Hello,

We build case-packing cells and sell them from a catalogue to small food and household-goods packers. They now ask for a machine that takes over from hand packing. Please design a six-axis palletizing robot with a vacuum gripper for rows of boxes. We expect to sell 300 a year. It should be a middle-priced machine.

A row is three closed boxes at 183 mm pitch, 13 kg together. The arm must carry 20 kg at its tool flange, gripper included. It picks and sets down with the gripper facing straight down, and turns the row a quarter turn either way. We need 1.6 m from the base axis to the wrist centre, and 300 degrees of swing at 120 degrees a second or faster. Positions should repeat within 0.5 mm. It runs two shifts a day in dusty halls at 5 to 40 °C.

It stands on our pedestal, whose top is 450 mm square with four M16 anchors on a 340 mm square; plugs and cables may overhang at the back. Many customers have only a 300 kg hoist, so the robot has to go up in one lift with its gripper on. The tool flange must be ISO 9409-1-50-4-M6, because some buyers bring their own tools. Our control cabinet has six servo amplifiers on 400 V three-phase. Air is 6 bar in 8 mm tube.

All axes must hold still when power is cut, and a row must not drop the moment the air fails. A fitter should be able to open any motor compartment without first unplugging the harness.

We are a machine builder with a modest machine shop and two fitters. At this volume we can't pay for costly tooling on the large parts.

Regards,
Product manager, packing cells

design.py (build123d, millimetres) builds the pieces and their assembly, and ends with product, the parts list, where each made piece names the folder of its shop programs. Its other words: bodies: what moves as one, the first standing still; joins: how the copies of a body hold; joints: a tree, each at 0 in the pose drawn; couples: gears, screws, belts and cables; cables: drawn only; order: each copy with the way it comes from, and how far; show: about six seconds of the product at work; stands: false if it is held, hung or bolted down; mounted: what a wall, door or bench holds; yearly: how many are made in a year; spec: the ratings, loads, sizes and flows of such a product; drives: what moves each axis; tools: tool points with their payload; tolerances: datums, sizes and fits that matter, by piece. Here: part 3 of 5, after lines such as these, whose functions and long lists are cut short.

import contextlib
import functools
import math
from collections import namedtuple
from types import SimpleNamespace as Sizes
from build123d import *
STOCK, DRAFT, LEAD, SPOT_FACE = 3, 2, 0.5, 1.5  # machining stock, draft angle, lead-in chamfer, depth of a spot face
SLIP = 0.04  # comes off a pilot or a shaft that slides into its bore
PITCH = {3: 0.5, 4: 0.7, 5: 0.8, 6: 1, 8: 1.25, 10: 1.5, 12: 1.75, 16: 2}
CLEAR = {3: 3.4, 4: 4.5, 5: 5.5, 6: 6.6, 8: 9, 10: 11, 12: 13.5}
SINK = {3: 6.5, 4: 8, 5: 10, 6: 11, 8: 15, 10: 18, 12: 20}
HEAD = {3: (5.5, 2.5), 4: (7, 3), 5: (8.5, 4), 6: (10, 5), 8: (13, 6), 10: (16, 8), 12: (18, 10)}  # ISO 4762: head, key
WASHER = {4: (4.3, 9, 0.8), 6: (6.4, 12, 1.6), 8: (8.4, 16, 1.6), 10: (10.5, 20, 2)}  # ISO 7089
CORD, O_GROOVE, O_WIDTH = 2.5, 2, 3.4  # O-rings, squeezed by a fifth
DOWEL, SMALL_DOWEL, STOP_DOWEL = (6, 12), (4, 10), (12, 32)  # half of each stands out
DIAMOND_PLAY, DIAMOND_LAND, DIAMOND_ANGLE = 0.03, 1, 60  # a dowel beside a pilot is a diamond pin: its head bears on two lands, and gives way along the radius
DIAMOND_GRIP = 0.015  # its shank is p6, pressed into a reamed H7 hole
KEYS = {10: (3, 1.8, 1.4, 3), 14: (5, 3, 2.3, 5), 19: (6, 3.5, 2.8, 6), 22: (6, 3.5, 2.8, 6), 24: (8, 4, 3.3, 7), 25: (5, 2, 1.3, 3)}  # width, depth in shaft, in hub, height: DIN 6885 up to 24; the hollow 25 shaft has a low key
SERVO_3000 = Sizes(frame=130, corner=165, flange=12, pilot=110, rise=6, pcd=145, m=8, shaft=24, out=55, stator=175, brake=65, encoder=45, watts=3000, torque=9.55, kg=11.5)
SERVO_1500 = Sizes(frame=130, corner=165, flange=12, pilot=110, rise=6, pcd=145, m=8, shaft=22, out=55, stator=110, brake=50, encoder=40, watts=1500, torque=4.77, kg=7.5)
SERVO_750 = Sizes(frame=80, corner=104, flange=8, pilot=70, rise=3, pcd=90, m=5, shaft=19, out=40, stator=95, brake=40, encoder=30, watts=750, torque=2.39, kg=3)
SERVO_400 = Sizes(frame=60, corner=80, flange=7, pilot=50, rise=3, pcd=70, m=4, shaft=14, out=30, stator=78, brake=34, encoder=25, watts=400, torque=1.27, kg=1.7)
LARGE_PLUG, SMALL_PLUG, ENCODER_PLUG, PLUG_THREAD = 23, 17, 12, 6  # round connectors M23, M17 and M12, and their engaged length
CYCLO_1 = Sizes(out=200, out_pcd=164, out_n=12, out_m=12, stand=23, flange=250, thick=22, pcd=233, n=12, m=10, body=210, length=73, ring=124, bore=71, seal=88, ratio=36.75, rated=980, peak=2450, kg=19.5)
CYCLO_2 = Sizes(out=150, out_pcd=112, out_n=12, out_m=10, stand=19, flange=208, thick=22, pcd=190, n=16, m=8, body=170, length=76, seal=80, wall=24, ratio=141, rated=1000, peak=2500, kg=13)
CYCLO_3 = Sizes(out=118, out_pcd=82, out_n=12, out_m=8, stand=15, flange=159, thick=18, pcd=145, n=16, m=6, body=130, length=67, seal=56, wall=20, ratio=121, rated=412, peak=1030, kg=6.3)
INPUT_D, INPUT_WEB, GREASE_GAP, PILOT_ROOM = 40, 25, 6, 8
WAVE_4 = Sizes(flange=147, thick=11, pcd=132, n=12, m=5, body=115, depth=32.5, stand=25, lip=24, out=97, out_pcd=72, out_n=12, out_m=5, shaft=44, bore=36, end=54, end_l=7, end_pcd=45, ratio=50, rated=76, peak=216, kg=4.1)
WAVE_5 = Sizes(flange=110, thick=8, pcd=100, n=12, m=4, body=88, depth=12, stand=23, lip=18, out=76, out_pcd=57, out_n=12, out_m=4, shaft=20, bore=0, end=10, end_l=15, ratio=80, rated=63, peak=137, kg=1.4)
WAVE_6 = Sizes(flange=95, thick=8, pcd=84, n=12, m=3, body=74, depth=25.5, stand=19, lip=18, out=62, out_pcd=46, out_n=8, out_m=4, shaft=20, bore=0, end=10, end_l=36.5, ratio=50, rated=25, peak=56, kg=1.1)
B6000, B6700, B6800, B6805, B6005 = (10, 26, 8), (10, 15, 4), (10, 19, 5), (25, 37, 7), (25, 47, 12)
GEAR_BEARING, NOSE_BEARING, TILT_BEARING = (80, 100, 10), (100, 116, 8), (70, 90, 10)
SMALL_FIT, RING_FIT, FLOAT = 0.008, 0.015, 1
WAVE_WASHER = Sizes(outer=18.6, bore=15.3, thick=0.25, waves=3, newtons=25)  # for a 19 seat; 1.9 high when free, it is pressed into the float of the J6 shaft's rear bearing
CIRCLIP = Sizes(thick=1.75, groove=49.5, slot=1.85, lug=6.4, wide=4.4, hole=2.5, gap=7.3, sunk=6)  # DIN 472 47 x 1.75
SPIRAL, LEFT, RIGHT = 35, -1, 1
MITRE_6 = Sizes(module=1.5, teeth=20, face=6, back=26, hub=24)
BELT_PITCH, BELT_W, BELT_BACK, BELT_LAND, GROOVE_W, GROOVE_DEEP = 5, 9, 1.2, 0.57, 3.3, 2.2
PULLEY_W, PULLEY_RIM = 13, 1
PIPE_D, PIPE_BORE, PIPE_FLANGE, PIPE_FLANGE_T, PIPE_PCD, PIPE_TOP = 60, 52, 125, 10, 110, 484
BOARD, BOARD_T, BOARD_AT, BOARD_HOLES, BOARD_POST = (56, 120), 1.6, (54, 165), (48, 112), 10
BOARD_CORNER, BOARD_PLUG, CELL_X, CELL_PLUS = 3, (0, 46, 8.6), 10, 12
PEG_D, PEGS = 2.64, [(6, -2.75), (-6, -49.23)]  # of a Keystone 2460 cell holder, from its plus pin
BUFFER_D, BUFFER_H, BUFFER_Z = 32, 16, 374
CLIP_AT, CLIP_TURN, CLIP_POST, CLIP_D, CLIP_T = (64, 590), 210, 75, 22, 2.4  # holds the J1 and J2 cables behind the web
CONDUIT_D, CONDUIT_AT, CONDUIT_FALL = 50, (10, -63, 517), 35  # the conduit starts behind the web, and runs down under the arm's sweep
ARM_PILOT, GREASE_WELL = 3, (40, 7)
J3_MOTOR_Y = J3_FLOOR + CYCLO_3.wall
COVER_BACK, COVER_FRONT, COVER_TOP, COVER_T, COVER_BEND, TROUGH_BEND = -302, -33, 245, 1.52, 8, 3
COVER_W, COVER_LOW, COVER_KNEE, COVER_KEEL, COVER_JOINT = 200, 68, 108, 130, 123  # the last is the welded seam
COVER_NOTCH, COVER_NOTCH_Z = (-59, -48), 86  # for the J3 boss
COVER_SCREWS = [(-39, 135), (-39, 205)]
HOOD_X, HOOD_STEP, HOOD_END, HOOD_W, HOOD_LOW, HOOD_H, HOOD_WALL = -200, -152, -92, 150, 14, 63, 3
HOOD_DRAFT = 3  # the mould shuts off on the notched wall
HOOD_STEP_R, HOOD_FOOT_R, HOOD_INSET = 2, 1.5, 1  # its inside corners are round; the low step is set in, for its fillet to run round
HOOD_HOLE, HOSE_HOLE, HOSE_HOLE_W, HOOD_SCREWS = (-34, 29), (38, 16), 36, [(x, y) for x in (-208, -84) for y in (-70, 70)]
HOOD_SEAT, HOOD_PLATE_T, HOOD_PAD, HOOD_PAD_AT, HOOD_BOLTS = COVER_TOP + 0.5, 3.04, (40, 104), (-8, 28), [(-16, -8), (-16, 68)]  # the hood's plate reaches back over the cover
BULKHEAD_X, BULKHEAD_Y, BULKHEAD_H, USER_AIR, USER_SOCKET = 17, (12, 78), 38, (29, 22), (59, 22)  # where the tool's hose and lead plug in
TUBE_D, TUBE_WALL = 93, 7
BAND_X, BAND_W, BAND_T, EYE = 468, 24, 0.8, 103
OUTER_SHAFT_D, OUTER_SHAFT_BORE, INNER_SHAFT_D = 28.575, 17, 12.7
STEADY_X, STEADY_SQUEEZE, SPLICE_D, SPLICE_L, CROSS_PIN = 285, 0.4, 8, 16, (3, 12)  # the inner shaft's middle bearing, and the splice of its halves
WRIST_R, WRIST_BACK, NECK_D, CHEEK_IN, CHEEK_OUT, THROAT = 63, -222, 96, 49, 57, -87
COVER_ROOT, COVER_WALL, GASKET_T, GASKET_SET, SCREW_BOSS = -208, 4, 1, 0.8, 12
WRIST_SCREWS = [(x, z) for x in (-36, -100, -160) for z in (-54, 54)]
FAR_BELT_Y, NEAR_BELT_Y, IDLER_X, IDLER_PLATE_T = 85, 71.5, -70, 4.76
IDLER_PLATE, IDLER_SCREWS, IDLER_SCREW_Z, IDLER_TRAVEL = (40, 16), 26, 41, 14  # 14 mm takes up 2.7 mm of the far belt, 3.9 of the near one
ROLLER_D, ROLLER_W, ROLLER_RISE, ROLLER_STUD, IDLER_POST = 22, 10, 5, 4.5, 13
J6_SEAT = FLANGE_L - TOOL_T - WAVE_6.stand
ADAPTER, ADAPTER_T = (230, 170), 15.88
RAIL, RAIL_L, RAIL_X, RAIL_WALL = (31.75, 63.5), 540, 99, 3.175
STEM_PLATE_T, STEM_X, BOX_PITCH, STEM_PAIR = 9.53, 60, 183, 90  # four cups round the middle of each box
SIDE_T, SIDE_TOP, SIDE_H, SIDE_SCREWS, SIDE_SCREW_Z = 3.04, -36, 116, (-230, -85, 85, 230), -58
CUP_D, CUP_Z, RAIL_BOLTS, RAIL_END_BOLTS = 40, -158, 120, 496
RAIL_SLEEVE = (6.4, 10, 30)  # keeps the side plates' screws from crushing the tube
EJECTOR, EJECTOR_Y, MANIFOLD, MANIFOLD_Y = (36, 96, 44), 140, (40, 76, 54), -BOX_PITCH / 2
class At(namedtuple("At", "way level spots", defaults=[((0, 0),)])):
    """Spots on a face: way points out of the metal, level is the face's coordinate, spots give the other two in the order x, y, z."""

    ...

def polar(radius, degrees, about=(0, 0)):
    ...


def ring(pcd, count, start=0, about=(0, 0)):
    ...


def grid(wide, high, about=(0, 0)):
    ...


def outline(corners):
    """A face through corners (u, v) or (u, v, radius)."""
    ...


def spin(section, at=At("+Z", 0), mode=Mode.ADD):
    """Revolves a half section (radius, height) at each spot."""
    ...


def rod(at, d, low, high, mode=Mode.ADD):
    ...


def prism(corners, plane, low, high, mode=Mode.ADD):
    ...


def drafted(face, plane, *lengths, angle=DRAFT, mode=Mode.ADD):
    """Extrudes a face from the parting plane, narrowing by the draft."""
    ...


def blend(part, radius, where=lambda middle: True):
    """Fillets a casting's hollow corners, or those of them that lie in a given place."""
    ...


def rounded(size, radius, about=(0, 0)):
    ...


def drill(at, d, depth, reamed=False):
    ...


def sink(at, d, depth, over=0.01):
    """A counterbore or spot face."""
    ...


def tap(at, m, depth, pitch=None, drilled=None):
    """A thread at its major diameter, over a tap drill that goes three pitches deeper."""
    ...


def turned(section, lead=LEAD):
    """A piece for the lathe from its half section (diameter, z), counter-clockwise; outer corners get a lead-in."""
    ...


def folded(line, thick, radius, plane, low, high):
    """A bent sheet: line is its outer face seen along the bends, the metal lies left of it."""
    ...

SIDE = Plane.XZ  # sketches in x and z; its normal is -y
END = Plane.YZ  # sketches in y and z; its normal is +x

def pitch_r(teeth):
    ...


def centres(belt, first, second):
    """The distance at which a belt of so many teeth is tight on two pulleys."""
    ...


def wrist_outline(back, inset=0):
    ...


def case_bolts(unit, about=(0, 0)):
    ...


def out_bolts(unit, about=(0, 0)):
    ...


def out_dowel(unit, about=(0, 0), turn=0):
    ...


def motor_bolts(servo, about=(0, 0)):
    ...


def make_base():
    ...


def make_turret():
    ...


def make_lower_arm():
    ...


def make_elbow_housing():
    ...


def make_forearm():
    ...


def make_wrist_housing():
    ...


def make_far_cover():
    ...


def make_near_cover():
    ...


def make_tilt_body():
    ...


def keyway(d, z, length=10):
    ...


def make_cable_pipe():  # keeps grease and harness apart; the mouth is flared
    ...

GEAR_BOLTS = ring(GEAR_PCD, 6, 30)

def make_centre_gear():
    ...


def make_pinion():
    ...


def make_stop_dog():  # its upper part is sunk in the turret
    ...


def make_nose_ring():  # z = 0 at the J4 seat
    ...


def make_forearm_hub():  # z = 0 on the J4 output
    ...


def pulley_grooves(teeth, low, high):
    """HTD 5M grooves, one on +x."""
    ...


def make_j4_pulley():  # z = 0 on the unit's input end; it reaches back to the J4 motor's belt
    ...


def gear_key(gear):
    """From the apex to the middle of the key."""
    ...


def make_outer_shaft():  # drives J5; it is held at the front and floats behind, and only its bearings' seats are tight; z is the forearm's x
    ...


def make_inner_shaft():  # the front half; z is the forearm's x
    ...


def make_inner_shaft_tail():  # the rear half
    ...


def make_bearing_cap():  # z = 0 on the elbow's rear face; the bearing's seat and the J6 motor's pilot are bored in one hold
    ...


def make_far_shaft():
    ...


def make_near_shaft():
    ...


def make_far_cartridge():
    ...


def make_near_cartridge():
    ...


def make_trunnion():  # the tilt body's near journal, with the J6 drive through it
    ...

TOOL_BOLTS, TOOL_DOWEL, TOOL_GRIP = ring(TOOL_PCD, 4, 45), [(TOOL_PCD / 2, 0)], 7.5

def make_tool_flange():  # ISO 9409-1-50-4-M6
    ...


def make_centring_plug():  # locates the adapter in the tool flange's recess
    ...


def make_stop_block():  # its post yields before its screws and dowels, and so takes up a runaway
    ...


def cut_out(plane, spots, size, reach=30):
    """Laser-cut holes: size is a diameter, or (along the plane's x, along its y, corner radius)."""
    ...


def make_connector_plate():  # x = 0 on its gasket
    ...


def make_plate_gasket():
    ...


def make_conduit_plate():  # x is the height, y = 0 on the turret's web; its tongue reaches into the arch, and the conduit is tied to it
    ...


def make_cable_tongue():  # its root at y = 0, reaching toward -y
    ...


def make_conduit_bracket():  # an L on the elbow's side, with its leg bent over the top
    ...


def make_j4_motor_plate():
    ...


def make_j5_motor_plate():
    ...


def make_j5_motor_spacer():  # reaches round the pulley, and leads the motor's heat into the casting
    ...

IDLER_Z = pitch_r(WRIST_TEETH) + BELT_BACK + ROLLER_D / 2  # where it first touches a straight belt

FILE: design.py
def make_tension_plate():  # the idler on the origin
    head, stem = IDLER_PLATE
    middle, long = IDLER_SCREW_Z - IDLER_Z + IDLER_TRAVEL / 2, IDLER_TRAVEL + CLEAR[4]
    low, high = middle - long / 2 - 3.5, middle + long / 2 + 3.5
    half = [(stem / 2, -7, 4), (stem / 2, low, 3), (head / 2, low, 4), (head / 2, high, 4)]
    with BuildPart() as plate:
        prism(half + [(-x, y, r) for x, y, r in half[::-1]], Plane.XY, 0, IDLER_PLATE_T)
        cut_out(Plane.XY, [(side * IDLER_SCREWS / 2, middle) for side in (-1, 1)], (CLEAR[4], long, 3))
        tap(At("+Z", IDLER_PLATE_T), 4, IDLER_PLATE_T + 2 * PITCH[4])
    return plate.part


def make_wrist_gasket():
    with BuildPart() as gasket:
        extrude(wrist_outline(COVER_ROOT + 1, 0.3), GASKET_T, (0, 0, 1))
        with BuildPart(mode=Mode.SUBTRACT):
            extrude(wrist_outline(COVER_ROOT + 7, COVER_WALL + 1), GASKET_T, (0, 0, 1))
            for x, z in WRIST_SCREWS:
                prism(rounded((SCREW_BOSS, 24), SCREW_BOSS / 2 - 0.5, (x, z + math.copysign(12 - SCREW_BOSS / 2, z))), Plane.XY, 0, GASKET_T, Mode.SUBTRACT)
        cut_out(Plane.XY, WRIST_SCREWS, CLEAR[4])
    return gasket.part


HOOD_WINDOW, HOOD_MIDDLE = (HOOD_END - HOOD_X - 14, HOOD_W - 36), (HOOD_X + HOOD_END) / 2


def cover_lines():
    half, keel = COVER_W / 2, COVER_KEEL / 2
    top = [(half, COVER_JOINT), (half, COVER_TOP), (-half, COVER_TOP), (-half, COVER_JOINT)]
    return top, [(-half, COVER_JOINT), (-half, COVER_KNEE), (-keel, COVER_LOW), (keel, COVER_LOW), (half, COVER_KNEE), (half, COVER_JOINT)]


def make_cover_top():
    with BuildPart() as top:
        folded(cover_lines()[0], COVER_T, COVER_BEND, END, COVER_BACK + COVER_T, COVER_FRONT)
        cut_out(SIDE, COVER_SCREWS, CLEAR[5], COVER_W)
        # The slot is open to the front, so that the cover slides off the harness
        cut_out(Plane.XY.offset(COVER_TOP), [(HOOD_MIDDLE + 100, 0)], (HOOD_WINDOW[0] + 200, HOOD_WINDOW[1], 8), 5)
    return top.part


def make_cover_trough():
    with BuildPart() as trough:
        folded(cover_lines()[1], COVER_T, TROUGH_BEND, END, COVER_BACK + COVER_T, COVER_FRONT)
        # Notch for the J3 boss
        knee, keel = (Vector(p) for p in cover_lines()[1][1:3])
        step = keel + (knee - keel) * ((COVER_NOTCH_Z - COVER_LOW) / (COVER_KNEE - COVER_LOW))
        square = Vector((knee - keel).Y, -(knee - keel).X) / 4
        prism([tuple(step - square)[:2], (-COVER_W / 2, 0), (J3_MOTOR_Y + 4, 0), (J3_MOTOR_Y + 4, COVER_KNEE), tuple(step + square)[:2]], END, COVER_NOTCH[0], 0, Mode.SUBTRACT)
        prism([(-COVER_W, 0), (J3_MOTOR_Y + 4, 0), (J3_MOTOR_Y + 4, COVER_TOP), (-COVER_W, COVER_TOP)], END, COVER_NOTCH[1], 0, Mode.SUBTRACT)
    return trough.part


def make_cover_end():
    top, trough = cover_lines()
    with BuildPart() as end:
        prism([(*p, COVER_BEND + COVER_T) for p in top[1:3]] + [(*p, TROUGH_BEND + COVER_T) for p in trough[1:5]], END, COVER_BACK, COVER_BACK + COVER_T)
    return end.part


HOOD_PLATE_LINE = [(-BULKHEAD_X, BULKHEAD_H), (-BULKHEAD_X, 0), (-COVER_FRONT, 0)]


def make_hood_plate():  # x across the elbow, y backward, z = 0 on the elbow's pad
    half, back, across = HOOD_W / 2 + 3, 15 - HOOD_X, lambda spots: [(y, -x) for x, y in spots]
    with BuildPart() as plate:
        folded(HOOD_PLATE_LINE, HOOD_PLATE_T, TROUGH_BEND, END, *BULKHEAD_Y)
        prism([(-half, -6, 6), (half, -6), (half, back, 6), (-half, back, 6)], Plane.XY, 0, HOOD_PLATE_T)
        cut_out(Plane.XY, [(0, -HOOD_MIDDLE)], (*HOOD_WINDOW[::-1], 8))
        cut_out(Plane.XY, across(HOOD_BOLTS), CLEAR[6])
        cut_out(SIDE.offset(BULKHEAD_X), [USER_AIR, USER_SOCKET], 16.5, 5)
        tap(At("+Z", HOOD_PLATE_T, across(HOOD_SCREWS)), 4, HOOD_PLATE_T + 2 * PITCH[4])
    return plate.part


def hood_block(wall):
    with BuildPart(mode=Mode.PRIVATE) as solid:
        for back, high, inset in ((HOOD_X, HOOD_LOW, HOOD_INSET), (HOOD_STEP, HOOD_H, 0)):
            with BuildPart() as tier:
                drafted(outline(rounded((HOOD_END - inset - back - 2 * wall, HOOD_W - 2 * (inset + wall)), 11 - wall, ((back + HOOD_END - inset) / 2, 0))), Plane.XY, high - wall, angle=HOOD_DRAFT)
                fillet(tier.faces().sort_by(Axis.Z)[-1].edges(), 6 - wall)
        blend(solid.part, HOOD_STEP_R + wall)
        if not wall:
            drafted(outline(rounded((HOOD_END - HOOD_X + 30, HOOD_W + 6), 6, ((HOOD_X + HOOD_END) / 2, 0))), Plane.XY, HOOD_WALL)
            blend(solid.part, HOOD_FOOT_R)
    return solid.part


def make_cable_hood():  # z = 0 on its plate; it is set down over conduit, hose and leads
    with BuildPart() as hood:
        add(hood_block(0))
        add(hood_block(HOOD_WALL), mode=Mode.SUBTRACT)
        fillet(hood.faces().sort_by(Axis.Z)[0].inner_wires()[0].edges(), HOOD_FOOT_R + HOOD_WALL)
        cut_out(Plane.XY, HOOD_SCREWS, CLEAR[4], 4)
        for (y, z), half, rise in ((HOOD_HOLE, CONDUIT_D / 2 + 1, CONDUIT_D / 2 + 1), (HOSE_HOLE, HOSE_HOLE_W / 2, 9)):
            prism([(y - half - 1.5, -1), (y + half + 1.5, -1), (y + half, z + rise, rise - 1), (y - half, z + rise, rise - 1)], END, HOOD_END - 10, HOOD_END + 20, Mode.SUBTRACT)
    return hood.part

def make_battery_board():  # the bare board
    with BuildPart() as board:
        prism(rounded(BOARD, BOARD_CORNER), Plane.XY, 0, BOARD_T)
        cut_out(Plane.XY, grid(*BOARD_HOLES), 3.2)
        cut_out(Plane.XY, [(side * CELL_X + x, CELL_PLUS + y) for side in (-1, 1) for x, y in PEGS], PEG_D)
    return board.part


RAIL_SPOTS, RAIL_END_SPOTS = grid(2 * RAIL_X, RAIL_BOLTS), grid(2 * RAIL_X, RAIL_END_BOLTS)
STEM_ROW = [box * BOX_PITCH + side * STEM_PAIR / 2 for box in (-1, 0, 1) for side in (-1, 1)]
STEMS = [(x, y) for x in (-STEM_X, STEM_X) for y in STEM_ROW]
EJECTOR_BOLTS = [(0, EJECTOR_Y + side * (EJECTOR[1] / 2 - 6)) for side in (-1, 1)]
MANIFOLD_BOLTS = [(0, MANIFOLD_Y + side * (MANIFOLD[1] / 2 - 6)) for side in (-1, 1)]
ADAPTER_SINK = 7
RAIL_LOW = -ADAPTER_T - RAIL[1]


def make_adapter():
    with BuildPart() as plate:
        prism(rounded(ADAPTER, 4), Plane.XY, -ADAPTER_T, 0)
        cut_out(Plane.XY, [(0, side * ADAPTER[1] / 2) for side in (-1, 1)], (150, 100, 12))  # leaves an H, to save weight
        drill(At("+Z", 0, TOOL_BOLTS + RAIL_SPOTS), CLEAR[6], ADAPTER_T + 1)
        sink(At("+Z", 0, RAIL_SPOTS), SINK[6], ADAPTER_SINK)
        drill(At("+Z", 0), 20, ADAPTER_T + 1, reamed=True)
        drill(At("+Z", 0, TOOL_DOWEL), 6, 8.5, reamed=True)
        sink(At("-Z", -ADAPTER_T, TOOL_BOLTS), SINK[6], ADAPTER_SINK - 1)
    return plate.part


def make_rail():  # along y, top at z = 0, the side plate at +x
    (wide, high), ends = RAIL, [(0, side * RAIL_END_BOLTS / 2) for side in (-1, 1)]
    with BuildPart() as rail:
        prism(rounded(RAIL, 1, (0, -high / 2)), SIDE, -RAIL_L / 2, RAIL_L / 2)
        prism(rounded((wide - 2 * RAIL_WALL, high - 2 * RAIL_WALL), 0, (0, -high / 2)), SIDE, -RAIL_L, RAIL_L, Mode.SUBTRACT)
        drill(At("+Z", 0, [(0, side * RAIL_BOLTS / 2) for side in (-1, 1)]), CLEAR[6], high + 1)
        drill(At("+Z", 0, ends), 11.5, RAIL_WALL + 1)  # the end screws drop through to the lower wall
        drill(At("-Z", -high, ends), CLEAR[6], RAIL_WALL + 1)
        for way, side, d in (("+X", 1, CLEAR[6]), ("-X", -1, RAIL_SLEEVE[1] + 0.5)):
            drill(At(way, side * wide / 2, [(y, SIDE_SCREW_Z + ADAPTER_T) for y in SIDE_SCREWS]), d, RAIL_WALL + 1)
    return rail.part


def make_stem_plate():  # top at z = 0
    with BuildPart() as plate:
        prism(rounded((2 * RAIL_X + 18, RAIL_L), 3), Plane.XY, -STEM_PLATE_T, 0)
        cut_out(Plane.XY, [(0, 0), (0, -BOX_PITCH), (0, -1.5 * BOX_PITCH), (0, 1.5 * BOX_PITCH)], (156, 64, 12))  # windows, and a notch in each end
        cut_out(Plane.XY, [(side * 51, y) for side in (-1, 1) for y in (-BOX_PITCH / 2, BOX_PITCH / 2, BOX_PITCH)], (54, 64, 12))
        cut_out(Plane.XY, STEMS, 10.5)
        tap(At("+Z", 0, RAIL_SPOTS + RAIL_END_SPOTS), 6, STEM_PLATE_T + 2)
        tap(At("+Z", 0, EJECTOR_BOLTS + MANIFOLD_BOLTS), 4, STEM_PLATE_T + 2)
    return plate.part


def make_side_plate():  # x = 0 on the rail; the slots set its height to the boxes
    with BuildPart() as plate:
        prism(rounded((RAIL_L, SIDE_H), 3, (0, SIDE_TOP - SIDE_H / 2)), END, 0, SIDE_T)
        cut_out(END, [(y, SIDE_SCREW_Z + 4) for y in SIDE_SCREWS], (CLEAR[6], 22, 4))
        cut_out(END, [(y, SIDE_TOP - SIDE_H / 2) for y in (-157.5, 0, 157.5)], (120, 84, 12))  # windows between the screws
    return plate.part


# ================================================================ bought parts, all about z
UP = At("+Z", 0)


def hexagon(flats, low, high, mode=Mode.ADD):
    prism(ring(flats / math.cos(math.pi / 6), 6), Plane.XY, low, high, mode)


def block(size, low, high, about=(0, 0), radius=0, mode=Mode.ADD):
    prism(rounded(size, radius, about), Plane.XY, low, high, mode)


def threads(at, d, length, male=False, pitch=None):
    """A bought part's threads, from a face inward."""
    return [{"male": male, "d": d, "pitch": pitch or PITCH[d], "from": list(p.origin), "to": list(p.origin - p.z_dir * length)} for p in at.planes]


def make_ring(bore_d, outer, width):  # washers, shims and spacers
    with BuildPart() as part:
        spin([(bore_d / 2, 0), (outer / 2, 0), (outer / 2, width), (bore_d / 2, width)])
    return part.part


def make_cap_screw(m, length):
    head, key = HEAD[m]
    with BuildPart() as screw:
        spin([(0, -length), (m / 2 - 0.4, -length), (m / 2, 0.4 - length), (m / 2, 0), (head / 2, 0), (head / 2, 0.9 * m), (head / 2 - 0.1 * m, m), (0, m)])
        hexagon(key, 0.45 * m, m, Mode.SUBTRACT)
    return screw.part


def make_button_screw(m, length):
    head, high = {4: 7.6, 5: 9.5, 6: 10.5}[m], 0.55 * m
    with BuildPart() as screw:
        spin([(0, -length), (m / 2 - 0.4, -length), (m / 2, 0.4 - length), (m / 2, 0), (head / 2, 0), (head / 2, 0.15 * high), (0.45 * head, 0.45 * high), (0.24 * head, high), (0, high)])
        hexagon({4: 2.5, 5: 3, 6: 4}[m], 0.35 * high, high, Mode.SUBTRACT)
    return screw.part


def make_hexagon_screw(m, length, flats, high):
    with BuildPart() as screw:
        rod(UP, m, -length, 0)
        hexagon(flats, 0, high)
    return screw.part


SET_SCREW = (4, 6)


def make_set_screw():
    m, length = SET_SCREW
    with BuildPart() as screw:
        spin([(0, -length), (m / 2 - 0.45, -length), (m / 2, 0.45 - length), (m / 2, 0), (0, 0)])
        hexagon(2, -2, 0, Mode.SUBTRACT)
    return screw.part


def make_dowel(d, length):
    with BuildPart() as pin:
        spin([(0, 0), (d / 2 - 0.6, 0), (d / 2, 0.6), (d / 2, length - 0.6), (d / 2 - 0.6, length), (0, length)])
    return pin.part


def make_diamond_pin(d, length):  # the shank below, the head above with its lands on y
    reach = d / 2 + DIAMOND_LAND / 2 / math.tan(math.radians(DIAMOND_ANGLE / 2))
    half = reach * math.tan(math.radians(DIAMOND_ANGLE / 2))
    with BuildPart() as pin:
        add(make_dowel(d + DIAMOND_GRIP, length))
        with BuildSketch(Plane.XY.offset(length / 2)):
            Circle(d)
            with BuildSketch(mode=Mode.SUBTRACT):
                Circle((d - DIAMOND_PLAY) / 2)
                Polygon((half, 0), (0, reach), (-half, 0), (0, -reach), align=None, mode=Mode.INTERSECT)
        extrude(amount=length / 2, mode=Mode.SUBTRACT)
    return pin.part


def make_nut(d, flats, high):
    with BuildPart() as nut:
        hexagon(flats, 0, high)
        rod(UP, d, 0, high, Mode.SUBTRACT)
    return nut.part


def make_circlip():  # as it sits in its groove
    c, outer = CIRCLIP, CIRCLIP.groove / 2
    with BuildPart() as clip:
        rod(UP, c.groove, 0, c.thick)
        rod(At("+Z", 0, [(0, -0.2 * c.wide)]), c.groove - 1.6 * c.wide, 0, c.thick, Mode.SUBTRACT)
        block((c.gap + 4 * c.hole, c.lug - 1.6), 0, c.thick, (0, c.lug / 2 + 0.8 - outer))
        block((c.gap, outer), 0, c.thick, (0, -outer / 2 - 1), mode=Mode.SUBTRACT)
        rod(At("+Z", 0, [(side * (c.gap / 2 + c.hole), c.lug / 2 + 0.8 - outer) for side in (-1, 1)]), c.hole, 0, c.thick, Mode.SUBTRACT)
    return clip.part


def make_wave_washer():  # as it sits, its lower crests on z = 0
    w, rise = WAVE_WASHER, (FLOAT - WAVE_WASHER.thick) / 2
    with BuildPart() as washer:
        rims = [Edge.make_spline([(*polar(d / 2, a), rise + rise * math.cos(math.radians(w.waves * a))) for a in range(0, 360, 10)], periodic=True) for d in (w.bore, w.outer)]
        extrude(Face.make_surface_from_curves(*rims), w.thick, (0, 0, 1))
    return washer.part


def make_hole_plug(d, long, rim):  # z = 0 under its rim
    with BuildPart() as plug:
        spin([(0, 1.5), (0, 0), (d / 2 - 1.5, 0), (d / 2 - 1.5, -long), (d / 2 - 0.4, -long), (d / 2 + 0.03, 1 - long), (d / 2 + 0.03, 0), (d / 2 + rim, 0), (d / 2 + rim, 1.5, 1)])
    return plug.part


def make_standoff(m, flats, length, stud):
    with BuildPart() as post:
        hexagon(flats, 0, length)
        rod(UP, m, -stud, 0)
        rod(UP, m, length - 2 * m, length, Mode.SUBTRACT)
    return post.part


def key_top(d):
    return d / 2 - KEYS[d][1] + KEYS[d][3]


def make_key(d):
    with BuildPart() as key:
        with BuildSketch():
            SlotOverall(10, KEYS[d][0])
        extrude(amount=KEYS[d][3])
    return key.part


def keyed_bore(d, low, high, *set_screws):
    """A bore H7 with its keyway on +x, and threads for set screws over the key."""
    rod(UP, d + 0.02, low, high, Mode.SUBTRACT)
    reach = d / 2 + KEYS[d][2]
    block((reach, KEYS[d][0] + 0.02), low, high, (reach / 2, 0), mode=Mode.SUBTRACT)
    for z in set_screws:
        rod(At("+X", 0, [(0, z)]), SET_SCREW[0], key_top(d), 60, Mode.SUBTRACT)


def set_thread(d, z, outer):
    return threads(At("+X", outer / 2, [(0, z)]), SET_SCREW[0], outer / 2 - key_top(d))


def raceway(size, radius, play=0):
    """The track of the balls in the large bearings and the preloaded ones, which holds one ring on the other."""
    middle, half = size[2] / 2, 0.2 * size[2] - play
    return [(radius, middle - half), (radius - half / 2 - 0.3 * bool(play), middle - half / 2), (radius - half / 2 - 0.3 * bool(play), middle + half / 2), (radius, middle + half)] * (size[0] > 30 or size == B6800)


def make_inner_ring(size):
    (d, outer, width), land = size, size[0] / 2 + 0.16 * (size[1] - size[0])
    with BuildPart() as part:
        spin([(d / 2 + 0.3, 0), (land, 0), *raceway(size, land), (land, width), (d / 2 + 0.3, width), (d / 2, width - 0.3), (d / 2, 0.3)])
    return part.part


def make_outer_ring(size):  # with its balls and seals
    (d, outer, width), step = size, 0.16 * (size[1] - size[0])
    near, land = d / 2 + step + 0.3, outer / 2 - step
    with BuildPart() as part:
        spin([(near, 0.3), (land, 0.3), (land, 0), (outer / 2 - 0.3, 0), (outer / 2, 0.3), (outer / 2, width - 0.3), (outer / 2 - 0.3, width), (land, width), (land, width - 0.3), (near, width - 0.3),
              *raceway(size, near, 0.1)[::-1]])
    return part.part


def make_inner_race(size):  # its ends are chamfered, for a lip to slide on
    inner, outer, width = size[0] / 2, size[1] / 2, size[2]
    with BuildPart() as race:
        spin([(inner + 0.3, 0), (outer - 0.3, 0), (outer, 1), (outer, width - 1), (outer - 0.3, width), (inner + 0.3, width), (inner, width - 0.3), (inner, 0.3)])
    return race.part


def make_lip_seal(size):  # the lip looks down, at the grease
    inner, outer, width = size[0] / 2, size[1] / 2, size[2]
    with BuildPart() as seal:
        spin([(outer - 1.5, 0), (outer, 0), (outer, width), (inner + 1, width), (inner + 1, 3.5), (inner, 2.2), (inner, 1.6), (inner + 1, 0.8), (inner + 3, 0.8), (inner + 3, width - 1.6), (outer - 1.5, width - 1.6)])
    return seal.part


def make_sealing_ring(size):  # a slim seal without a spring; the lip looks down, at the grease
    inner, outer, width = size[0] / 2, size[1] / 2, size[2]
    with BuildPart() as seal:
        spin([(outer - 1, 0), (outer, 0), (outer, width), (inner + 0.8, width), (inner, 0.8), (inner, 0.4), (inner + 0.7, 0.4), (inner + 1.4, width - 1), (outer - 1, width - 1)])
    return seal.part


def make_o_ring(bore_d, cord):
    with BuildPart() as seal:
        Torus((bore_d + cord) / 2, cord / 2)
    return seal.part


def make_screw_plug():  # M10 x 1, with a captive seal under its head
    with BuildPart() as plug:
        spin([(0, -8), (5, -8), (5, 0), (7, 0), (7, 3), (0, 3)])
        hexagon(5, -2, 3, Mode.SUBTRACT)
    return plug.part


def make_buffer():
    with BuildPart() as buffer:
        spin([(0, -10), (4, -10), (4, 0), (BUFFER_D / 2, 0), (BUFFER_D / 2, BUFFER_H, 2), (0, BUFFER_H)])
    return buffer.part


def make_stop_screw(stop):
    d, high = stop.head
    with BuildPart() as screw:
        spin([(0, -stop.long), (stop.m / 2, -stop.long), (stop.m / 2, 0), (d / 2, 0), (d / 2, high, 1), (0, high)])
        hexagon(stop.key, high / 2, high, Mode.SUBTRACT)
    return screw.part


def clip_loop(d):
    return d / 2 + 13, CLIP_T - d / 2 - 3


def make_cable_clip(d):  # its screw on the origin, the cables along y
    reach = clip_loop(d)[0]
    with BuildPart() as clip:
        block((reach + 7.5, 15), 0, CLIP_T, ((reach - 7.5) / 2, 0), 3)
        rod(At("+Y", 0, [clip_loop(d)]), d + 6.2, -9, 9)
        rod(At("+Y", 0, [clip_loop(d)]), d, -9, 9, Mode.SUBTRACT)
        rod(UP, WASHER[6][0], 0, CLIP_T, Mode.SUBTRACT)
    return clip.part


def plug_outlet(d):
    return d + 7, 0, d / 2 + 2.5


def make_angled_plug(d):  # z = 0 on the socket's mouth; the cable leaves toward +x
    reach, _, high = plug_outlet(d)
    with BuildPart() as plug:
        spin([(d / 2, -PLUG_THREAD), (d / 2 + 2, -PLUG_THREAD), (d / 2 + 2, 2), (d / 2 + 0.5, 2), (d / 2 + 0.5, d + 3, 1), (0, d + 3), (0, 0), (d / 2, 0)])
        spin([(0, 0), (d / 2 - 1, 0), (d / 2 - 1, reach, 1.5), (0, reach)], At("+X", 0, [(0, high)]))
    return plug.part


# Servo motors: z = 0 on the flange, the shaft looks up
def servo_section(servo, low, high, notched=True):
    half, notch = servo.frame / 2, servo.pcd / 8**0.5 - HEAD[servo.m][0] / 2 - 1.5
    cut = math.sqrt((servo.corner / 2) ** 2 - half**2)
    quarter = [(half, notch - 3), (half - 3, notch), (notch, notch, 3), (notch, half - 3), (notch - 3, half)] if notched else [(half, cut), (cut, half)]
    turned_by = lambda p, k: p if k == 0 else turned_by((-p[1], p[0], *p[2:]), k - 1)
    prism([turned_by(p, k) for k in range(4) for p in quarter], Plane.XY, low, high)


def servo_sockets(servo):
    """Where the power and brake cable and the encoder cable plug in: at the side of the large motors, behind the small ones."""
    back = servo.stator + servo.brake + servo.encoder
    if servo.frame > 100:
        return At("+X", servo.frame / 2 + 22, [(0, -servo.stator - servo.brake / 2)]), At("+X", servo.frame / 2 + 8, [(0, servo.encoder / 2 - back)])
    return At("-Z", -back - 8, [(0.2 * servo.frame, 0)]), At("-Z", -back - 8, [(-0.2 * servo.frame, 0)])


def socket_sizes(servo):
    return LARGE_PLUG if servo.frame > 100 else SMALL_PLUG, ENCODER_PLUG


def sockets_on(servo, part):
    """The sockets of a motor's brake housing or encoder cap, with their threads' sizes."""
    both = list(zip(servo_sockets(servo), socket_sizes(servo)))
    return {"brake": both[:1], "encoder": both[1:]}.get(part, []) if servo.frame > 100 else both * (part == "encoder")


def make_servo_stator(servo):
    with BuildPart() as stator:
        servo_section(servo, -servo.flange, 0, notched=False)
        servo_section(servo, -servo.stator, -servo.flange)
        turned([(0, 0), (servo.pilot - 0.02, 0), (servo.pilot - 0.02, servo.rise), (0, servo.rise)], 0.3)
        rod(At("+Z", 0, motor_bolts(servo)), CLEAR[servo.m], -servo.flange, 0, Mode.SUBTRACT)
        rod(UP, 0.55 * servo.frame + 1, -servo.stator, -2 * servo.flange, Mode.SUBTRACT)
        rod(UP, servo.shaft + 6.1, -servo.stator, servo.rise, Mode.SUBTRACT)
    return stator.part


def make_servo_brake(servo):
    top = -servo.stator
    with BuildPart() as brake:
        servo_section(servo, top - servo.brake, top - 1)
        rod(UP, 0.9 * servo.frame, top - 1, top)
        for socket, d in sockets_on(servo, "brake"):
            spin([(0, -24), (d / 2 + 5, -24), (d / 2 + 5, -12), (d / 2, -12), (d / 2, 0), (0, 0)], socket)
        rod(UP, 0.6 * servo.frame + 1, top - servo.brake / 2 - 3, top - servo.brake / 2 + 3, Mode.SUBTRACT)
        rod(UP, servo.shaft + 6.1, top - servo.brake, top, Mode.SUBTRACT)
    return brake.part


def make_servo_encoder(servo):
    top = -servo.stator - servo.brake
    with BuildPart() as encoder:
        block((0.8 * servo.frame,) * 2, top - servo.encoder, top, radius=0.2 * servo.frame)
        fillet(encoder.faces().sort_by(Axis.Z)[0].edges(), 3)
        for socket, d in sockets_on(servo, "encoder"):
            rod(socket, d, -0.2 * servo.frame, 0)
        rod(UP, 0.5 * servo.frame, top - 14, top, Mode.SUBTRACT)
    return encoder.part


def make_servo_rotor(servo):  # shaft with its key, magnets, brake disc and code disc
    d, brake, back = servo.shaft, -servo.stator - servo.brake / 2, -servo.stator - servo.brake
    with BuildPart() as rotor:
        spin([(0, back - 8), (d / 2 + 3, back - 8), (d / 2 + 3, servo.rise + 1), (d / 2, servo.rise + 1), (d / 2, servo.out - LEAD), (d / 2 - LEAD, servo.out), (0, servo.out)])
        for across, low, high in ((0.55, 10 - servo.stator, -2 * servo.flange - 6), (0.6, brake - 2.5, brake + 2.5), (0.42, back - 8, back - 6)):
            rod(UP, across * servo.frame, low, high)
        prism(rounded((KEYS[d][0], servo.out - servo.rise - 6), KEYS[d][0] / 2 - 0.1, (0, (servo.out + servo.rise) / 2 + 1)), END, 0, key_top(d))
        if servo.frame > 100:
            rod(UP, 8, servo.out - 19, servo.out, Mode.SUBTRACT)
    return rotor.part


# Cycloidal reducers: z = 0 on the output face, which looks up
def make_cyclo_case(unit):
    seat, hole = -unit.stand - unit.thick, (unit.ring if unit is CYCLO_1 else INPUT_D) + 0.6
    with BuildPart() as case:
        turned([(hole, -unit.length), (unit.body - SLIP, -unit.length), (unit.body - SLIP, seat), (unit.flange, seat), (unit.flange, -unit.stand), (unit.body, -unit.stand), (unit.body, -ARM_PILOT - 2),
                (unit.out + 0.2, -ARM_PILOT - 2), (unit.out + 0.2, 5 - unit.length), (hole, 5 - unit.length)])
        rod(At("+Z", 0, case_bolts(unit)), CLEAR[unit.m], seat, -unit.stand, Mode.SUBTRACT)
    return case.part


def make_cyclo_output(unit):  # the carrier, with its cranks, discs and main bearings
    with BuildPart() as output:
        back = 5.2 - unit.length
        if unit is CYCLO_1:
            inside = [(unit.bore, 0), (unit.bore, -20), (84.2, -20), (84.2, back + 4.2), (unit.ring + 0.6, back + 4.2), (unit.ring + 0.6, back)]
        else:
            inside = [(INPUT_D + 0.2, 0), (INPUT_D + 0.2, back)]
        turned([(unit.out - SLIP, back), (unit.out - SLIP, 0), *inside])
        rod(At("+Z", 0, out_bolts(unit)), unit.out_m, -2 * unit.out_m - 2, 0, Mode.SUBTRACT)
        rod(At("+Z", 0, out_dowel(unit)), DOWEL[0], -DOWEL[1] / 2, 0, Mode.SUBTRACT)
        spin([(unit.seal / 2, -O_GROOVE), (unit.seal / 2 + O_WIDTH, -O_GROOVE), (unit.seal / 2 + O_WIDTH, 0), (unit.seal / 2, 0)], mode=Mode.SUBTRACT)
    return output.part


def input_end(unit, servo):
    """The motor shaft's end, below the output face."""
    return servo.out - unit.length - GREASE_GAP - unit.wall


def make_cyclo_input(unit, servo):  # the input gear, bored for the motor
    back, end = -unit.length - GREASE_GAP - unit.wall + servo.rise + 1, input_end(unit, servo)
    with BuildPart() as gear:
        turned([(CLEAR[8], back), (INPUT_D, back), (INPUT_D, end + INPUT_WEB), (CLEAR[8], end + INPUT_WEB)])
        keyed_bore(servo.shaft, back, end + 1)
    return gear.part


def make_cyclo_sleeve():  # the hollow reducer's input, which carries the centre gear
    top = -CYCLO_1.length - 3
    with BuildPart() as sleeve:
        turned([(PIPE_D + 4, top), (CYCLO_1.ring - SLIP, top), (CYCLO_1.ring - SLIP, top + 12), (84, top + 12), (84, -20.3), (PIPE_D + 4, -20.3)])
        rod(At("+Z", top, GEAR_BOLTS), 6, 0, 11, Mode.SUBTRACT)
    return sleeve.part


# Strain wave units: z = 0 on the flange's input side, the output looks up
def make_wave_housing(unit):
    with BuildPart() as housing:
        turned([(unit.shaft + 0.2, -unit.depth), (unit.body - SLIP, -unit.depth), (unit.body - SLIP, 0), (unit.flange, 0), (unit.flange, unit.thick), (unit.body - SLIP, unit.thick),
                (unit.body - SLIP, unit.lip), (unit.out + 0.2, unit.lip), (unit.out + 0.2, 2), (unit.shaft + 0.2, 2)])
        rod(At("+Z", 0, case_bolts(unit)), CLEAR[unit.m], 0, unit.thick, Mode.SUBTRACT)
    return housing.part


def wave_bolts(unit):
    return ring(unit.out_pcd, unit.out_n) if unit is WAVE_5 else out_bolts(unit)


def make_wave_output(unit):
    with BuildPart() as output:
        turned([(unit.shaft + 0.2, 2.2), (unit.out - SLIP, 2.2), (unit.out - SLIP, unit.stand), (unit.shaft + 8, unit.stand), (unit.shaft + 8, unit.stand - 2.5), (unit.shaft + 0.2, unit.stand - 2.5)])
        rod(At("+Z", unit.stand, wave_bolts(unit)), unit.out_m, -10, 0, Mode.SUBTRACT)
        if unit is WAVE_6:
            rod(At("+Z", unit.stand, out_dowel(unit)), SMALL_DOWEL[0], -SMALL_DOWEL[1] / 2, 0, Mode.SUBTRACT)
    return output.part


def make_wave_input(unit, collar=0, key=0):  # the wave generator's shaft: hollow with a flange, or solid with a keyway
    end, top = -unit.depth - unit.end_l, unit.stand - 4
    with BuildPart() as shaft:
        if unit.bore:
            turned([(unit.bore, end), (unit.end, end), (unit.end, -unit.depth - 0.3), (unit.shaft, -unit.depth - 0.3), (unit.shaft, top), (unit.bore, top)], 0.3)
            rod(At("+Z", end, ring(unit.end_pcd, 6, 30)), 4, 0, 6.5, Mode.SUBTRACT)
        else:
            turned([(0, end), (unit.end, end), (unit.end, collar), (unit.shaft, collar), (unit.shaft, top), (0, top)], 0.3)
            keyway(unit.end, key)
    return shaft.part


def make_mitre(gear, d, hand):  # the apex on the origin; at mid-face a gap lies on +x
    cone = gear.module * gear.teeth / 2**0.5  # from the apex to the back cone; also the radius of the equivalent spur gear
    on_back = lambda rise, share=1: ((cone + rise) * share / 2**0.5, (cone - rise) * share / 2**0.5)
    small, base = 1 - gear.face / cone, cone * math.cos(math.radians(20))
    involute = lambda r: math.tan(a := math.acos(min(base / r, 1))) - a
    flank = []
    for rise in (-1.25, -0.8, -0.4, 0, 0.4, 0.8, 1.3):
        radius = cone + rise * gear.module
        angle = (math.pi * gear.module / 2 + 0.16) / (2 * cone) + involute(radius) - involute(cone)
        x, z = on_back(radius * math.cos(angle) - cone)
        flank.append(Vector(x, radius * math.sin(angle), z))
    gap = flank + [Vector(p.X, -p.Y, p.Z) for p in flank[::-1]]
    twist = lambda share: hand * math.degrees(2**0.5 * math.tan(math.radians(SPIRAL)) * math.log(2 * share / (1 + small)))
    cutter = Solid.make_loft([Wire.make_polygon([(p * share).rotate(Axis.Z, twist(share)) for p in gap]) for share in (small - 0.05, (1 + small) / 2, 1.05)])
    root, heel = on_back(-1.7 * gear.module, small), on_back(-1.7 * gear.module)
    with BuildPart() as part:
        spin([(0, root[1]), root, on_back(gear.module, small), on_back(gear.module), heel, (gear.hub / 2, heel[1]), (gear.hub / 2, gear.back), (0, gear.back)])
        add([Rot(0, 0, 360 * k / gear.teeth) * cutter for k in range(gear.teeth)], mode=Mode.SUBTRACT)
        keyed_bore(d, 0, gear.back, gear_key(gear))
    return part.part


def make_pulley(teeth, d, hub=0):  # z = 0 in the belt's middle; one flange, below, so that it slides into its belt
    tip, half = pitch_r(teeth) - BELT_LAND, PULLEY_W / 2
    with BuildPart() as pulley:
        rod(UP, 2 * tip, -half, half)
        pulley_grooves(teeth, PULLEY_RIM - half, half)
        rod(UP, 2 * tip + 5, -half, PULLEY_RIM - half)
        if hub:
            rod(UP, 36, -half - hub, -half)
        keyed_bore(d, -half - hub, half, -half - hub / 2 if hub else 0)
    return pulley.part


Stretch = namedtuple("Stretch", "start length centre radius normal bend")  # of a belt, which runs clockwise; bend is 0 on a straight


def belt_path(wheels):
    """Straights and arcs round wheels (centre, pitch radius); an idler on the belt's back has a negative radius."""
    pairs = list(zip(wheels, [*wheels[1:], wheels[0]]))
    normals = [math.atan2(b[1] - a[1], b[0] - a[0]) + math.acos((ra - rb) / math.dist(a, b)) for (a, ra), (b, rb) in pairs]
    path, run = [], 0
    for ((a, ra), (b, rb)), normal, onward in zip(pairs, normals, [*normals[1:], normals[0]]):
        straight, wrap = math.sqrt(math.dist(a, b) ** 2 - (ra - rb) ** 2), abs(rb) * (math.copysign(1, rb) * (normal - onward) % math.tau)
        path += [Stretch(run, straight, a, ra, normal, 0), Stretch(run + straight, wrap, b, rb, normal, 1 / rb)]
        run += straight + wrap
    return path


def belt_wheels(belt):
    """The first pulley on the origin, the second on +x, and the idler pressed in until the belt is tight."""
    first, second = ((0, 0), pitch_r(belt.first)), ((belt.span or centres(belt.teeth, belt.first, belt.second), 0), pitch_r(belt.second))
    if not belt.span:
        return [first, second]
    tight, slack = IDLER_Z - IDLER_TRAVEL, IDLER_Z
    for _ in range(30):
        wheels = [first, ((belt.span + IDLER_X, z := (tight + slack) / 2), -ROLLER_D / 2 - BELT_BACK), second]
        tight, slack = (z, slack) if sum(s.length for s in belt_path(wheels)) > belt.teeth * BELT_PITCH else (tight, z)
    return wheels


def first_tooth(belt, path):
    return (path[0].normal - math.radians(belt.turn)) * path[0].radius


def mating_turn(belt):
    """The second pulley's turn that suits the first one's, both from the line of centres."""
    path = belt_path(belt_wheels(belt))
    return math.degrees(path[-3].normal - (first_tooth(belt, path) - path[-3].start) % BELT_PITCH / path[-3].radius)


def make_belt(belt):
    path = belt_path(belt_wheels(belt))

    def on(stretch, along, out):
        normal = math.degrees(stretch.normal - along * stretch.bend)
        return polar(0 if stretch.bend else along, normal - 90, polar(stretch.radius + out, normal, stretch.centre))

    def at(s, out):
        s %= path[-1].start + path[-1].length
        stretch = next(p for p in path[::-1] if p.start <= s)
        return on(stretch, s - stretch.start, out)

    start, tooth = first_tooth(belt, path), [(-1.6, 0), (-1.2, 1.3), (-0.5, 1.9), (0.5, 1.9), (1.2, 1.3), (1.6, 0)]
    with BuildPart() as band:
        with BuildSketch(Plane.XY.offset(-BELT_W / 2)):
            with BuildLine():
                for stretch in path:
                    a, middle, b = (on(stretch, share * stretch.length, BELT_BACK) for share in (0, 0.5, 1))
                    ThreePointArc(a, middle, b) if stretch.bend else Line(a, b)
            make_face()
            add(outline([at(start + k * BELT_PITCH + u, -BELT_LAND - deep) for k in range(belt.teeth) for u, deep in tooth]), mode=Mode.SUBTRACT)
        extrude(amount=BELT_W, dir=(0, 0, 1))
    return band.part


def make_roller_stud():  # z = 0 on its shoulder
    with BuildPart() as stud:
        hexagon(8, 0, ROLLER_RISE - 0.2)
        rod(UP, 4, -ROLLER_STUD, 0)
        rod(UP, 5, 0, ROLLER_RISE + ROLLER_W + 0.2)
        rod(UP, 8, ROLLER_RISE + ROLLER_W + 0.2, ROLLER_RISE + ROLLER_W + 2)
    return stud.part


def make_roller():
    with BuildPart() as roller:
        turned([(5.1, ROLLER_RISE), (ROLLER_D, ROLLER_RISE), (ROLLER_D, ROLLER_RISE + ROLLER_W), (5.1, ROLLER_RISE + ROLLER_W)], 0.2)
    return roller.part


def make_coupling():  # slit beam type; the motor's end looks down
    with BuildPart() as coupling:
        rod(UP, 32, -17, 17)
        for z in (-3, 2):
            spin([(11, z), (17, z), (17, z + 1), (11, z + 1)], mode=Mode.SUBTRACT)
        keyed_bore(SERVO_400.shaft, -17, 0, -9)
        keyed_bore(10, 0, 17, 9)
    return coupling.part


PLUG_TOP, PLUG_BACK, GLAND, LUG_L = 88, 16, 26, 20


def make_plug_base(plug):  # bulkhead housing with its insert, levers, and the grip frame that the cables are tied to
    with BuildPart() as base:
        block((44, plug.long + 21), 0, 4, radius=4)
        block((42, plug.long), 4, 29, radius=5)
        block((33, plug.long - 11), -PLUG_BACK, 0, radius=3)
        block((1.5, plug.long - 23), -PLUG_BACK - 26, -PLUG_BACK, (-15.5, 0))
        for side in (-1, 1):
            block((50, 14), 12, 29, (0, side * (plug.long / 2 - 18.5)), 2)
        rod(At("+Z", 0, grid(*plug.screws)), CLEAR[4], 0, 4, Mode.SUBTRACT)
    return base.part


def make_plug_hood(plug):  # with its gland on top
    half = plug.long / 2
    with BuildPart() as hood:
        prism([(-half, 29), (half, 29), (half, 66, 16), (half - 20.5, PLUG_TOP, 10), (20.5 - half, PLUG_TOP, 10), (-half, 66, 16)], END, -21, 21)
        fillet(hood.faces().filter_by(Axis.X).edges().filter_by(lambda e: e.center().Z > 30), 3)
        spin([(0, 0), (17, 0), (17, 10), (15, 10), (15, GLAND - 3), (11, GLAND), (0, GLAND)], At("+Z", PLUG_TOP))
    return hood.part


TOOL_PLUG_END = 48


def make_tool_socket():  # M12 panel socket on a thread M16
    with BuildPart() as socket:
        hexagon(19, 0, 5)
        spin([(0, -12), (8, -12), (8, 0), (7, 5), (7, 10), (0, 10)])
    return socket.part


def make_tool_plug():
    with BuildPart() as plug:
        spin([(0, 10), (7.5, 10), (7.5, 20), (6.5, 21), (6.5, 36), (4, TOOL_PLUG_END), (0, TOOL_PLUG_END)])
    return plug.part


def make_air_union():  # bulkhead push-in union for 8 mm tube
    with BuildPart() as union:
        hexagon(19, 0, 6)
        spin([(4, -20), (8, -20), (8, 0), (7, 6), (7, 14), (4, 14)])
        rod(UP, 8, -20, 14, Mode.SUBTRACT)
    return union.part


def make_earth_lug():  # its barrel on +y
    with BuildPart() as lug:
        rod(UP, 11, 0, 0.8)
        block((5, 12), 0, 0.8, (0, 9))
        rod(At("+Y", 0, [(0, 3)]), 5.6, 11, LUG_L)
        rod(UP, 6.4, 0, 0.8, Mode.SUBTRACT)
    return lug.part


def make_tie(wide, thick):  # round a strip wide x thick and the harness that lies under it
    with BuildPart() as tie:
        with BuildSketch():
            with BuildLine():
                Polyline((-CONDUIT_D / 2, -CONDUIT_D / 2), (-wide / 2, 0), (-wide / 2, thick), (wide / 2, thick), (wide / 2, 0), (CONDUIT_D / 2, -CONDUIT_D / 2))
                ThreePointArc((CONDUIT_D / 2, -CONDUIT_D / 2), (0, -CONDUIT_D), (-CONDUIT_D / 2, -CONDUIT_D / 2))
            inside = make_face()
            offset(amount=0.6)
            add(inside, mode=Mode.SUBTRACT)
        extrude(amount=2.3, both=True)
    return tie.part


def make_hose_band():  # the eye on +y
    with BuildPart() as band:
        rod(UP, TUBE_D + 2 * BAND_T, -BAND_W / 2, BAND_W / 2)
        rod(At("+Y", 0), 6, 0, EYE)
        rod(At("+Z", 0, [(0, EYE)]), 16 + 2 * BAND_T, -6, 6)
        rod(At("+Z", 0, [(0, EYE)]), 16, -6, 6, Mode.SUBTRACT)
        with Locations(Rot(0, 0, 25)):
            add(Pos(-14, TUBE_D / 2 + 4.5, 0) * Solid.make_cylinder(4.2, 28, Plane.YZ))
        rod(UP, TUBE_D, -BAND_W, BAND_W, Mode.SUBTRACT)
    return band.part


def make_rail_cap():
    with BuildPart() as cap:
        block(RAIL, 0, 3, radius=1.5)
        block((RAIL[0] - 2 * RAIL_WALL + 0.06, RAIL[1] - 2 * RAIL_WALL + 0.06), -12, 0, radius=1.5)
        block((RAIL[0] - 12, RAIL[1] - 12), -12, 0, radius=1, mode=Mode.SUBTRACT)
    return cap.part


STEM_TOP, CUP_TOP = 34, CUP_Z - RAIL_LOW + 16


def make_stem():  # z = 0 on the stem plate
    with BuildPart() as stem:
        rod(UP, 10, CUP_TOP, STEM_TOP)
        hexagon(16, -STEM_PLATE_T - 5, -STEM_PLATE_T)
        hexagon(17, CUP_TOP, CUP_TOP + 14)
        rod(UP, 3.5, CUP_TOP, STEM_TOP, Mode.SUBTRACT)
        rod(UP, 5, STEM_TOP - 6, STEM_TOP, Mode.SUBTRACT)
    return stem.part


def make_cup():
    with BuildPart() as cup:
        spin([(r, CUP_TOP + z) for r, z in ((2, 0), (2, -4), (9, -4.5), (14, -7), (9.5, -10), (CUP_D / 2 - 1.5, -16), (CUP_D / 2, -16), (12, -10), (17, -7), (10, -2.5), (8, 0))])
    return cup.part


ELBOW_PORT = (17, 0, 11)


def make_air_fitting(*ways):  # M5 to 6 mm tube: an elbow toward +x, or a tee
    with BuildPart() as fitting:
        rod(UP, 5, -4, 0)
        hexagon(9, 0, 5)
        rod(UP, 10, 5, 16)
        for d, low, high, mode in ((11, 0, ELBOW_PORT[0], Mode.ADD), (6, 5, ELBOW_PORT[0], Mode.SUBTRACT), (3, 0, 5, Mode.SUBTRACT)):
            for way in ways:
                rod(At(way, 0, [ELBOW_PORT[1:]]), d, low, high, mode)
        rod(UP, 2.5, -4, ELBOW_PORT[2] + 1, Mode.SUBTRACT)
    return fitting.part


FOOT_PLATE = 5


def make_air_block(size, ports):  # on a foot with two screws; ports are push-in collars
    wide, long, high = size
    with BuildPart() as unit:
        block((wide, long), 0, FOOT_PLATE, radius=3)
        block((wide, long - 24), FOOT_PLATE, high, radius=3)
        for at in ports:
            rod(at, 12, -6, 0)
        rod(At("+Z", 0, [(0, side * (long / 2 - 6)) for side in (-1, 1)]), CLEAR[4], 0, FOOT_PLATE, Mode.SUBTRACT)
    return unit.part


EJECTOR_PORTS = [At("+Z", EJECTOR[2] + 5, [(0, -10), (0, 10)]), At("-Y", 7 - EJECTOR[1] / 2, [(11, 30)])]  # air, valve and switch; vacuum
MANIFOLD_PORTS = [At(way, side * (MANIFOLD[0] / 2 + 5), [(y, STEM_TOP + ELBOW_PORT[2]) for y in (-7, 7)]) for way, side in (("-X", -1), ("+X", 1))] + [At("+Y", MANIFOLD[1] / 2 - 7, [(11, 30)])]


# ================================================================ the pieces
ORANGE, BLACK, RED = "#f0a41c paint", "black paint", "#e0482c paint"
CAST_AL, AL, SHEET_AL, STEEL, SHEET, GEAR_STEEL = "aluminium A356", "aluminium 6061-T6", "aluminium 5052-H32", "alloy steel 42CrMo4", "steel DC01", "case-hardening steel 16MnCr5"
PLATE_STEEL = "mild steel S235"

MADE = {
    "Base": (make_base, "cast iron", BLACK),
    "Turret": (make_turret, "ductile iron", ORANGE),
    "Lower arm": (make_lower_arm, CAST_AL, ORANGE),
    "Elbow housing": (make_elbow_housing, CAST_AL, ORANGE),
    "Forearm": (make_forearm, CAST_AL, ORANGE),
    "Wrist housing": (make_wrist_housing, CAST_AL, ORANGE),
    "Far cover": (make_far_cover, CAST_AL, ORANGE),
    "Near cover": (make_near_cover, CAST_AL, ORANGE),
    "Tilt body": (make_tilt_body, CAST_AL, BLACK),
    "Cable pipe": (make_cable_pipe, "steel C45", "blackened steel"),
    "Centre gear": (make_centre_gear, GEAR_STEEL, "ground steel"),
    "Pinion": (make_pinion, GEAR_STEEL, "ground steel"),
    "Stop dog": (make_stop_dog, STEEL, "blackened steel"),
    "Nose ring": (make_nose_ring, AL, ORANGE),
    "Forearm hub": (make_forearm_hub, AL, ORANGE),
    "J4 pulley": (make_j4_pulley, AL, "aluminium"),
    "Outer shaft": (make_outer_shaft, STEEL, "blackened steel"),
    "Inner shaft": (make_inner_shaft, STEEL, "blackened steel"),
    "Inner shaft tail": (make_inner_shaft_tail, STEEL, "blackened steel"),
    "Bearing cap": (make_bearing_cap, AL, "aluminium"),
    "Far shaft": (make_far_shaft, STEEL, "blackened steel"),
    "Near shaft": (make_near_shaft, STEEL, "blackened steel"),
    "Far cartridge": (make_far_cartridge, AL, "aluminium"),
    "Near cartridge": (make_near_cartridge, AL, "aluminium"),
    "Trunnion": (make_trunnion, "aluminium 7075-T6", "aluminium"),
    "Tool flange": (make_tool_flange, STEEL, "blackened steel"),
    "Centring plug": (make_centring_plug, AL, "aluminium"),
    "Stop block": (make_stop_block, PLATE_STEEL, BLACK),
    "Connector plate": (make_connector_plate, PLATE_STEEL, BLACK),
    "Conduit plate": (make_conduit_plate, PLATE_STEEL, BLACK),
    "Cable tongue": (make_cable_tongue, PLATE_STEEL, BLACK),
    "Conduit bracket": (make_conduit_bracket, PLATE_STEEL, BLACK),
    "J4 motor plate": (make_j4_motor_plate, AL, "aluminium"),
    "J5 motor plate": (make_j5_motor_plate, AL, "aluminium"),
    "J5 motor spacer": (make_j5_motor_spacer, AL, "aluminium"),
    "Tension plate": (make_tension_plate, PLATE_STEEL, "zinc steel"),
    "Wrist gasket": (make_wrist_gasket, "rubber NBR", "black rubber"),
    "Plate gasket": (make_plate_gasket, "rubber NBR", "black rubber"),
    "Cover top": (make_cover_top, SHEET, BLACK),
    "Cover trough": (make_cover_trough, SHEET, BLACK),
    "Cover end": (make_cover_end, SHEET, BLACK),
    "Hood plate": (make_hood_plate, PLATE_STEEL, BLACK),
    "Cable hood": (make_cable_hood, "ABS", "black plastic"),
    "Battery board": (make_battery_board, "FR4", "green plastic"),
    "Adapter": (make_adapter, AL, RED),
    "Rail": (make_rail, "aluminium 6063-T6", "#5a6a72 paint"),
    "Stem plate": (make_stem_plate, AL, RED),
    "Side plate": (make_side_plate, SHEET_AL, "aluminium"),
}
SHAPES = {name: make for name, (make, _, _) in MADE.items()}
PIECES = {name: {"folder": name.lower().replace(" ", "_"), "material": material, "finish": finish} for name, (_, material, finish) in MADE.items()}


def buy(name, sold_as, make, *sizes, **facts):
    SHAPES[name], PIECES[name] = functools.partial(make, *sizes), {"bought": sold_as, **facts}
    return name


def steel(grams, finish="bright steel", **facts):
    return dict(material="steel", finish=finish, grams=round(grams, 1), **facts)


def rubber(grams, finish="black rubber", **facts):
    return dict(material="rubber", finish=finish, grams=grams, **facts)


def ring_grams(bore_d, outer, width):
    return math.pi / 4 * (outer**2 - bore_d**2) * width * 0.00785


for axis, servo in (("J1 J2", SERVO_3000), ("J3", SERVO_1500), ("J4", SERVO_750), ("J5 J6", SERVO_400)):
    sealed = "oil seal on the shaft, " * (servo is SERVO_3000)  # the J1 motor's shaft stands open to the grease room
    sold_as = f"AC servo motor {servo.watts} W, {servo.torque} N m at 3000 rpm, 5000 rpm at most, frame {servo.frame}, with {sealed}thermal protector, 24 V brake and 17 bit multi-turn encoder that reports the protector's state"
    for part, make, share, finish in (("stator", make_servo_stator, 550, BLACK), ("brake", make_servo_brake, 180, BLACK), ("encoder", make_servo_encoder, 40, "black plastic"), ("rotor", make_servo_rotor, 230, "bright steel")):
        cut = [t for socket, d in sockets_on(servo, part) for t in threads(socket, d, PLUG_THREAD + 2, True, 1)] + threads(At("+Z", servo.out), 8, 19) * (part == "rotor" and servo.frame > 100)
        tapped = {"threads": cut} if cut else {}
        buy(f"{axis} motor {part}", sold_as, make, servo, **steel(servo.kg * share, finish, **tapped))
    servo.name = f"{axis} motor"

MOTOR_PLUGS = {LARGE_PLUG: ("Large power plug", "6 poles, 630 V 30 A", 130), SMALL_PLUG: ("Small power plug", "7 poles, 630 V 9 A", 55), ENCODER_PLUG: ("Encoder plug", "8 poles, shielded, 30 V 2 A", 22)}
for d, (name, poles, grams) in MOTOR_PLUGS.items():
    buy(name, f"angled round plug M{d}, keyed, {poles}", make_angled_plug, d, material="zinc", finish="nickel", grams=grams, threads=threads(At("-Z", -PLUG_THREAD), d, PLUG_THREAD, pitch=1))

for axis, unit, servo in (("J1", CYCLO_1, None), ("J2", CYCLO_2, SERVO_3000), ("J3", CYCLO_3, SERVO_1500)):
    sold_as = f"cycloidal reducer with main bearings, {'hollow, ' * (not servo)}{unit.ratio} to 1, {unit.rated} N m"
    case, output, shaft = (360, 605, 35) if servo else (240, 690, 70)
    buy(f"{axis} reducer case", sold_as, make_cyclo_case, unit, **steel(unit.kg * case, ORANGE))
    buy(f"{axis} reducer output", sold_as, make_cyclo_output, unit, **steel(unit.kg * output, threads=threads(At("+Z", 0, out_bolts(unit)), unit.out_m, 2 * unit.out_m + 2)))
    if servo:
        buy(f"{axis} reducer input", sold_as, make_cyclo_input, unit, servo, **steel(unit.kg * shaft))
    else:
        buy(f"{axis} reducer input", sold_as, make_cyclo_sleeve, **steel(unit.kg * shaft, threads=threads(At("-Z", -unit.length - 3, GEAR_BOLTS), 6, 11)))

J5_SEAT = CHEEK_OUT + WAVE_5.thick
for axis, unit, kind, shaft in (("J4", WAVE_4, "hollow unit 32", ()), ("J5", WAVE_5, "flat unit 25 with input shaft", (J5_SEAT - FAR_BELT_Y + PULLEY_W / 2, J5_SEAT - FAR_BELT_Y)),
                                ("J6", WAVE_6, "unit 20 with input shaft", (MITRE_6.back - J6_SEAT, gear_key(MITRE_6) - J6_SEAT))):
    sold_as = f"strain wave reducer, {kind}, {unit.ratio} to 1, {unit.rated} N m"
    tapped = {"threads": threads(At("-Z", -unit.depth - unit.end_l, ring(unit.end_pcd, 6, 30)), 4, 6.5)} if unit.bore else {}
    buy(f"{axis} reducer case", sold_as, make_wave_housing, unit, **steel(unit.kg * 700, "blackened steel"))
    buy(f"{axis} reducer output", sold_as, make_wave_output, unit, **steel(unit.kg * 245, threads=threads(At("+Z", unit.stand, wave_bolts(unit)), unit.out_m, 10)))
    buy(f"{axis} reducer input", sold_as, make_wave_input, unit, *shaft, **steel(unit.kg * 55, **tapped))

BEARINGS = {B6000: "6000", B6800: "6800", B6805: "6805", B6005: "6005", GEAR_BEARING: "6816", NOSE_BEARING: "100x116", TILT_BEARING: "6814"}
for size, code in BEARINGS.items():
    for part, make, share in (("outer", make_outer_ring, 0.45), ("inner", make_inner_ring, 0.25)):
        if size[0] < 30:
            buy(f"Bearing {code} {part}", f"BEARING {code}", make, size)
        else:
            buy(f"Bearing {code} {part}", "thin section bearing {} x {} x {}, sealed, C3".format(*size), make, size, **steel(share * ring_grams(*size), "ground steel"))
STEADY_BEARING = "sealed ball bearing 6700, 10 x 15 x 4, with an NBR damping ring for a bore of 17"
buy("Bearing 6700 outer", STEADY_BEARING, make_outer_ring, B6700, **steel(0.9, "ground steel"))
buy("Bearing 6700 inner", STEADY_BEARING, make_inner_ring, B6700, **steel(0.5, "ground steel"))
buy("Damping ring", STEADY_BEARING, make_ring, B6700[1], OUTER_SHAFT_BORE + STEADY_SQUEEZE, B6700[2], **rubber(0.3))
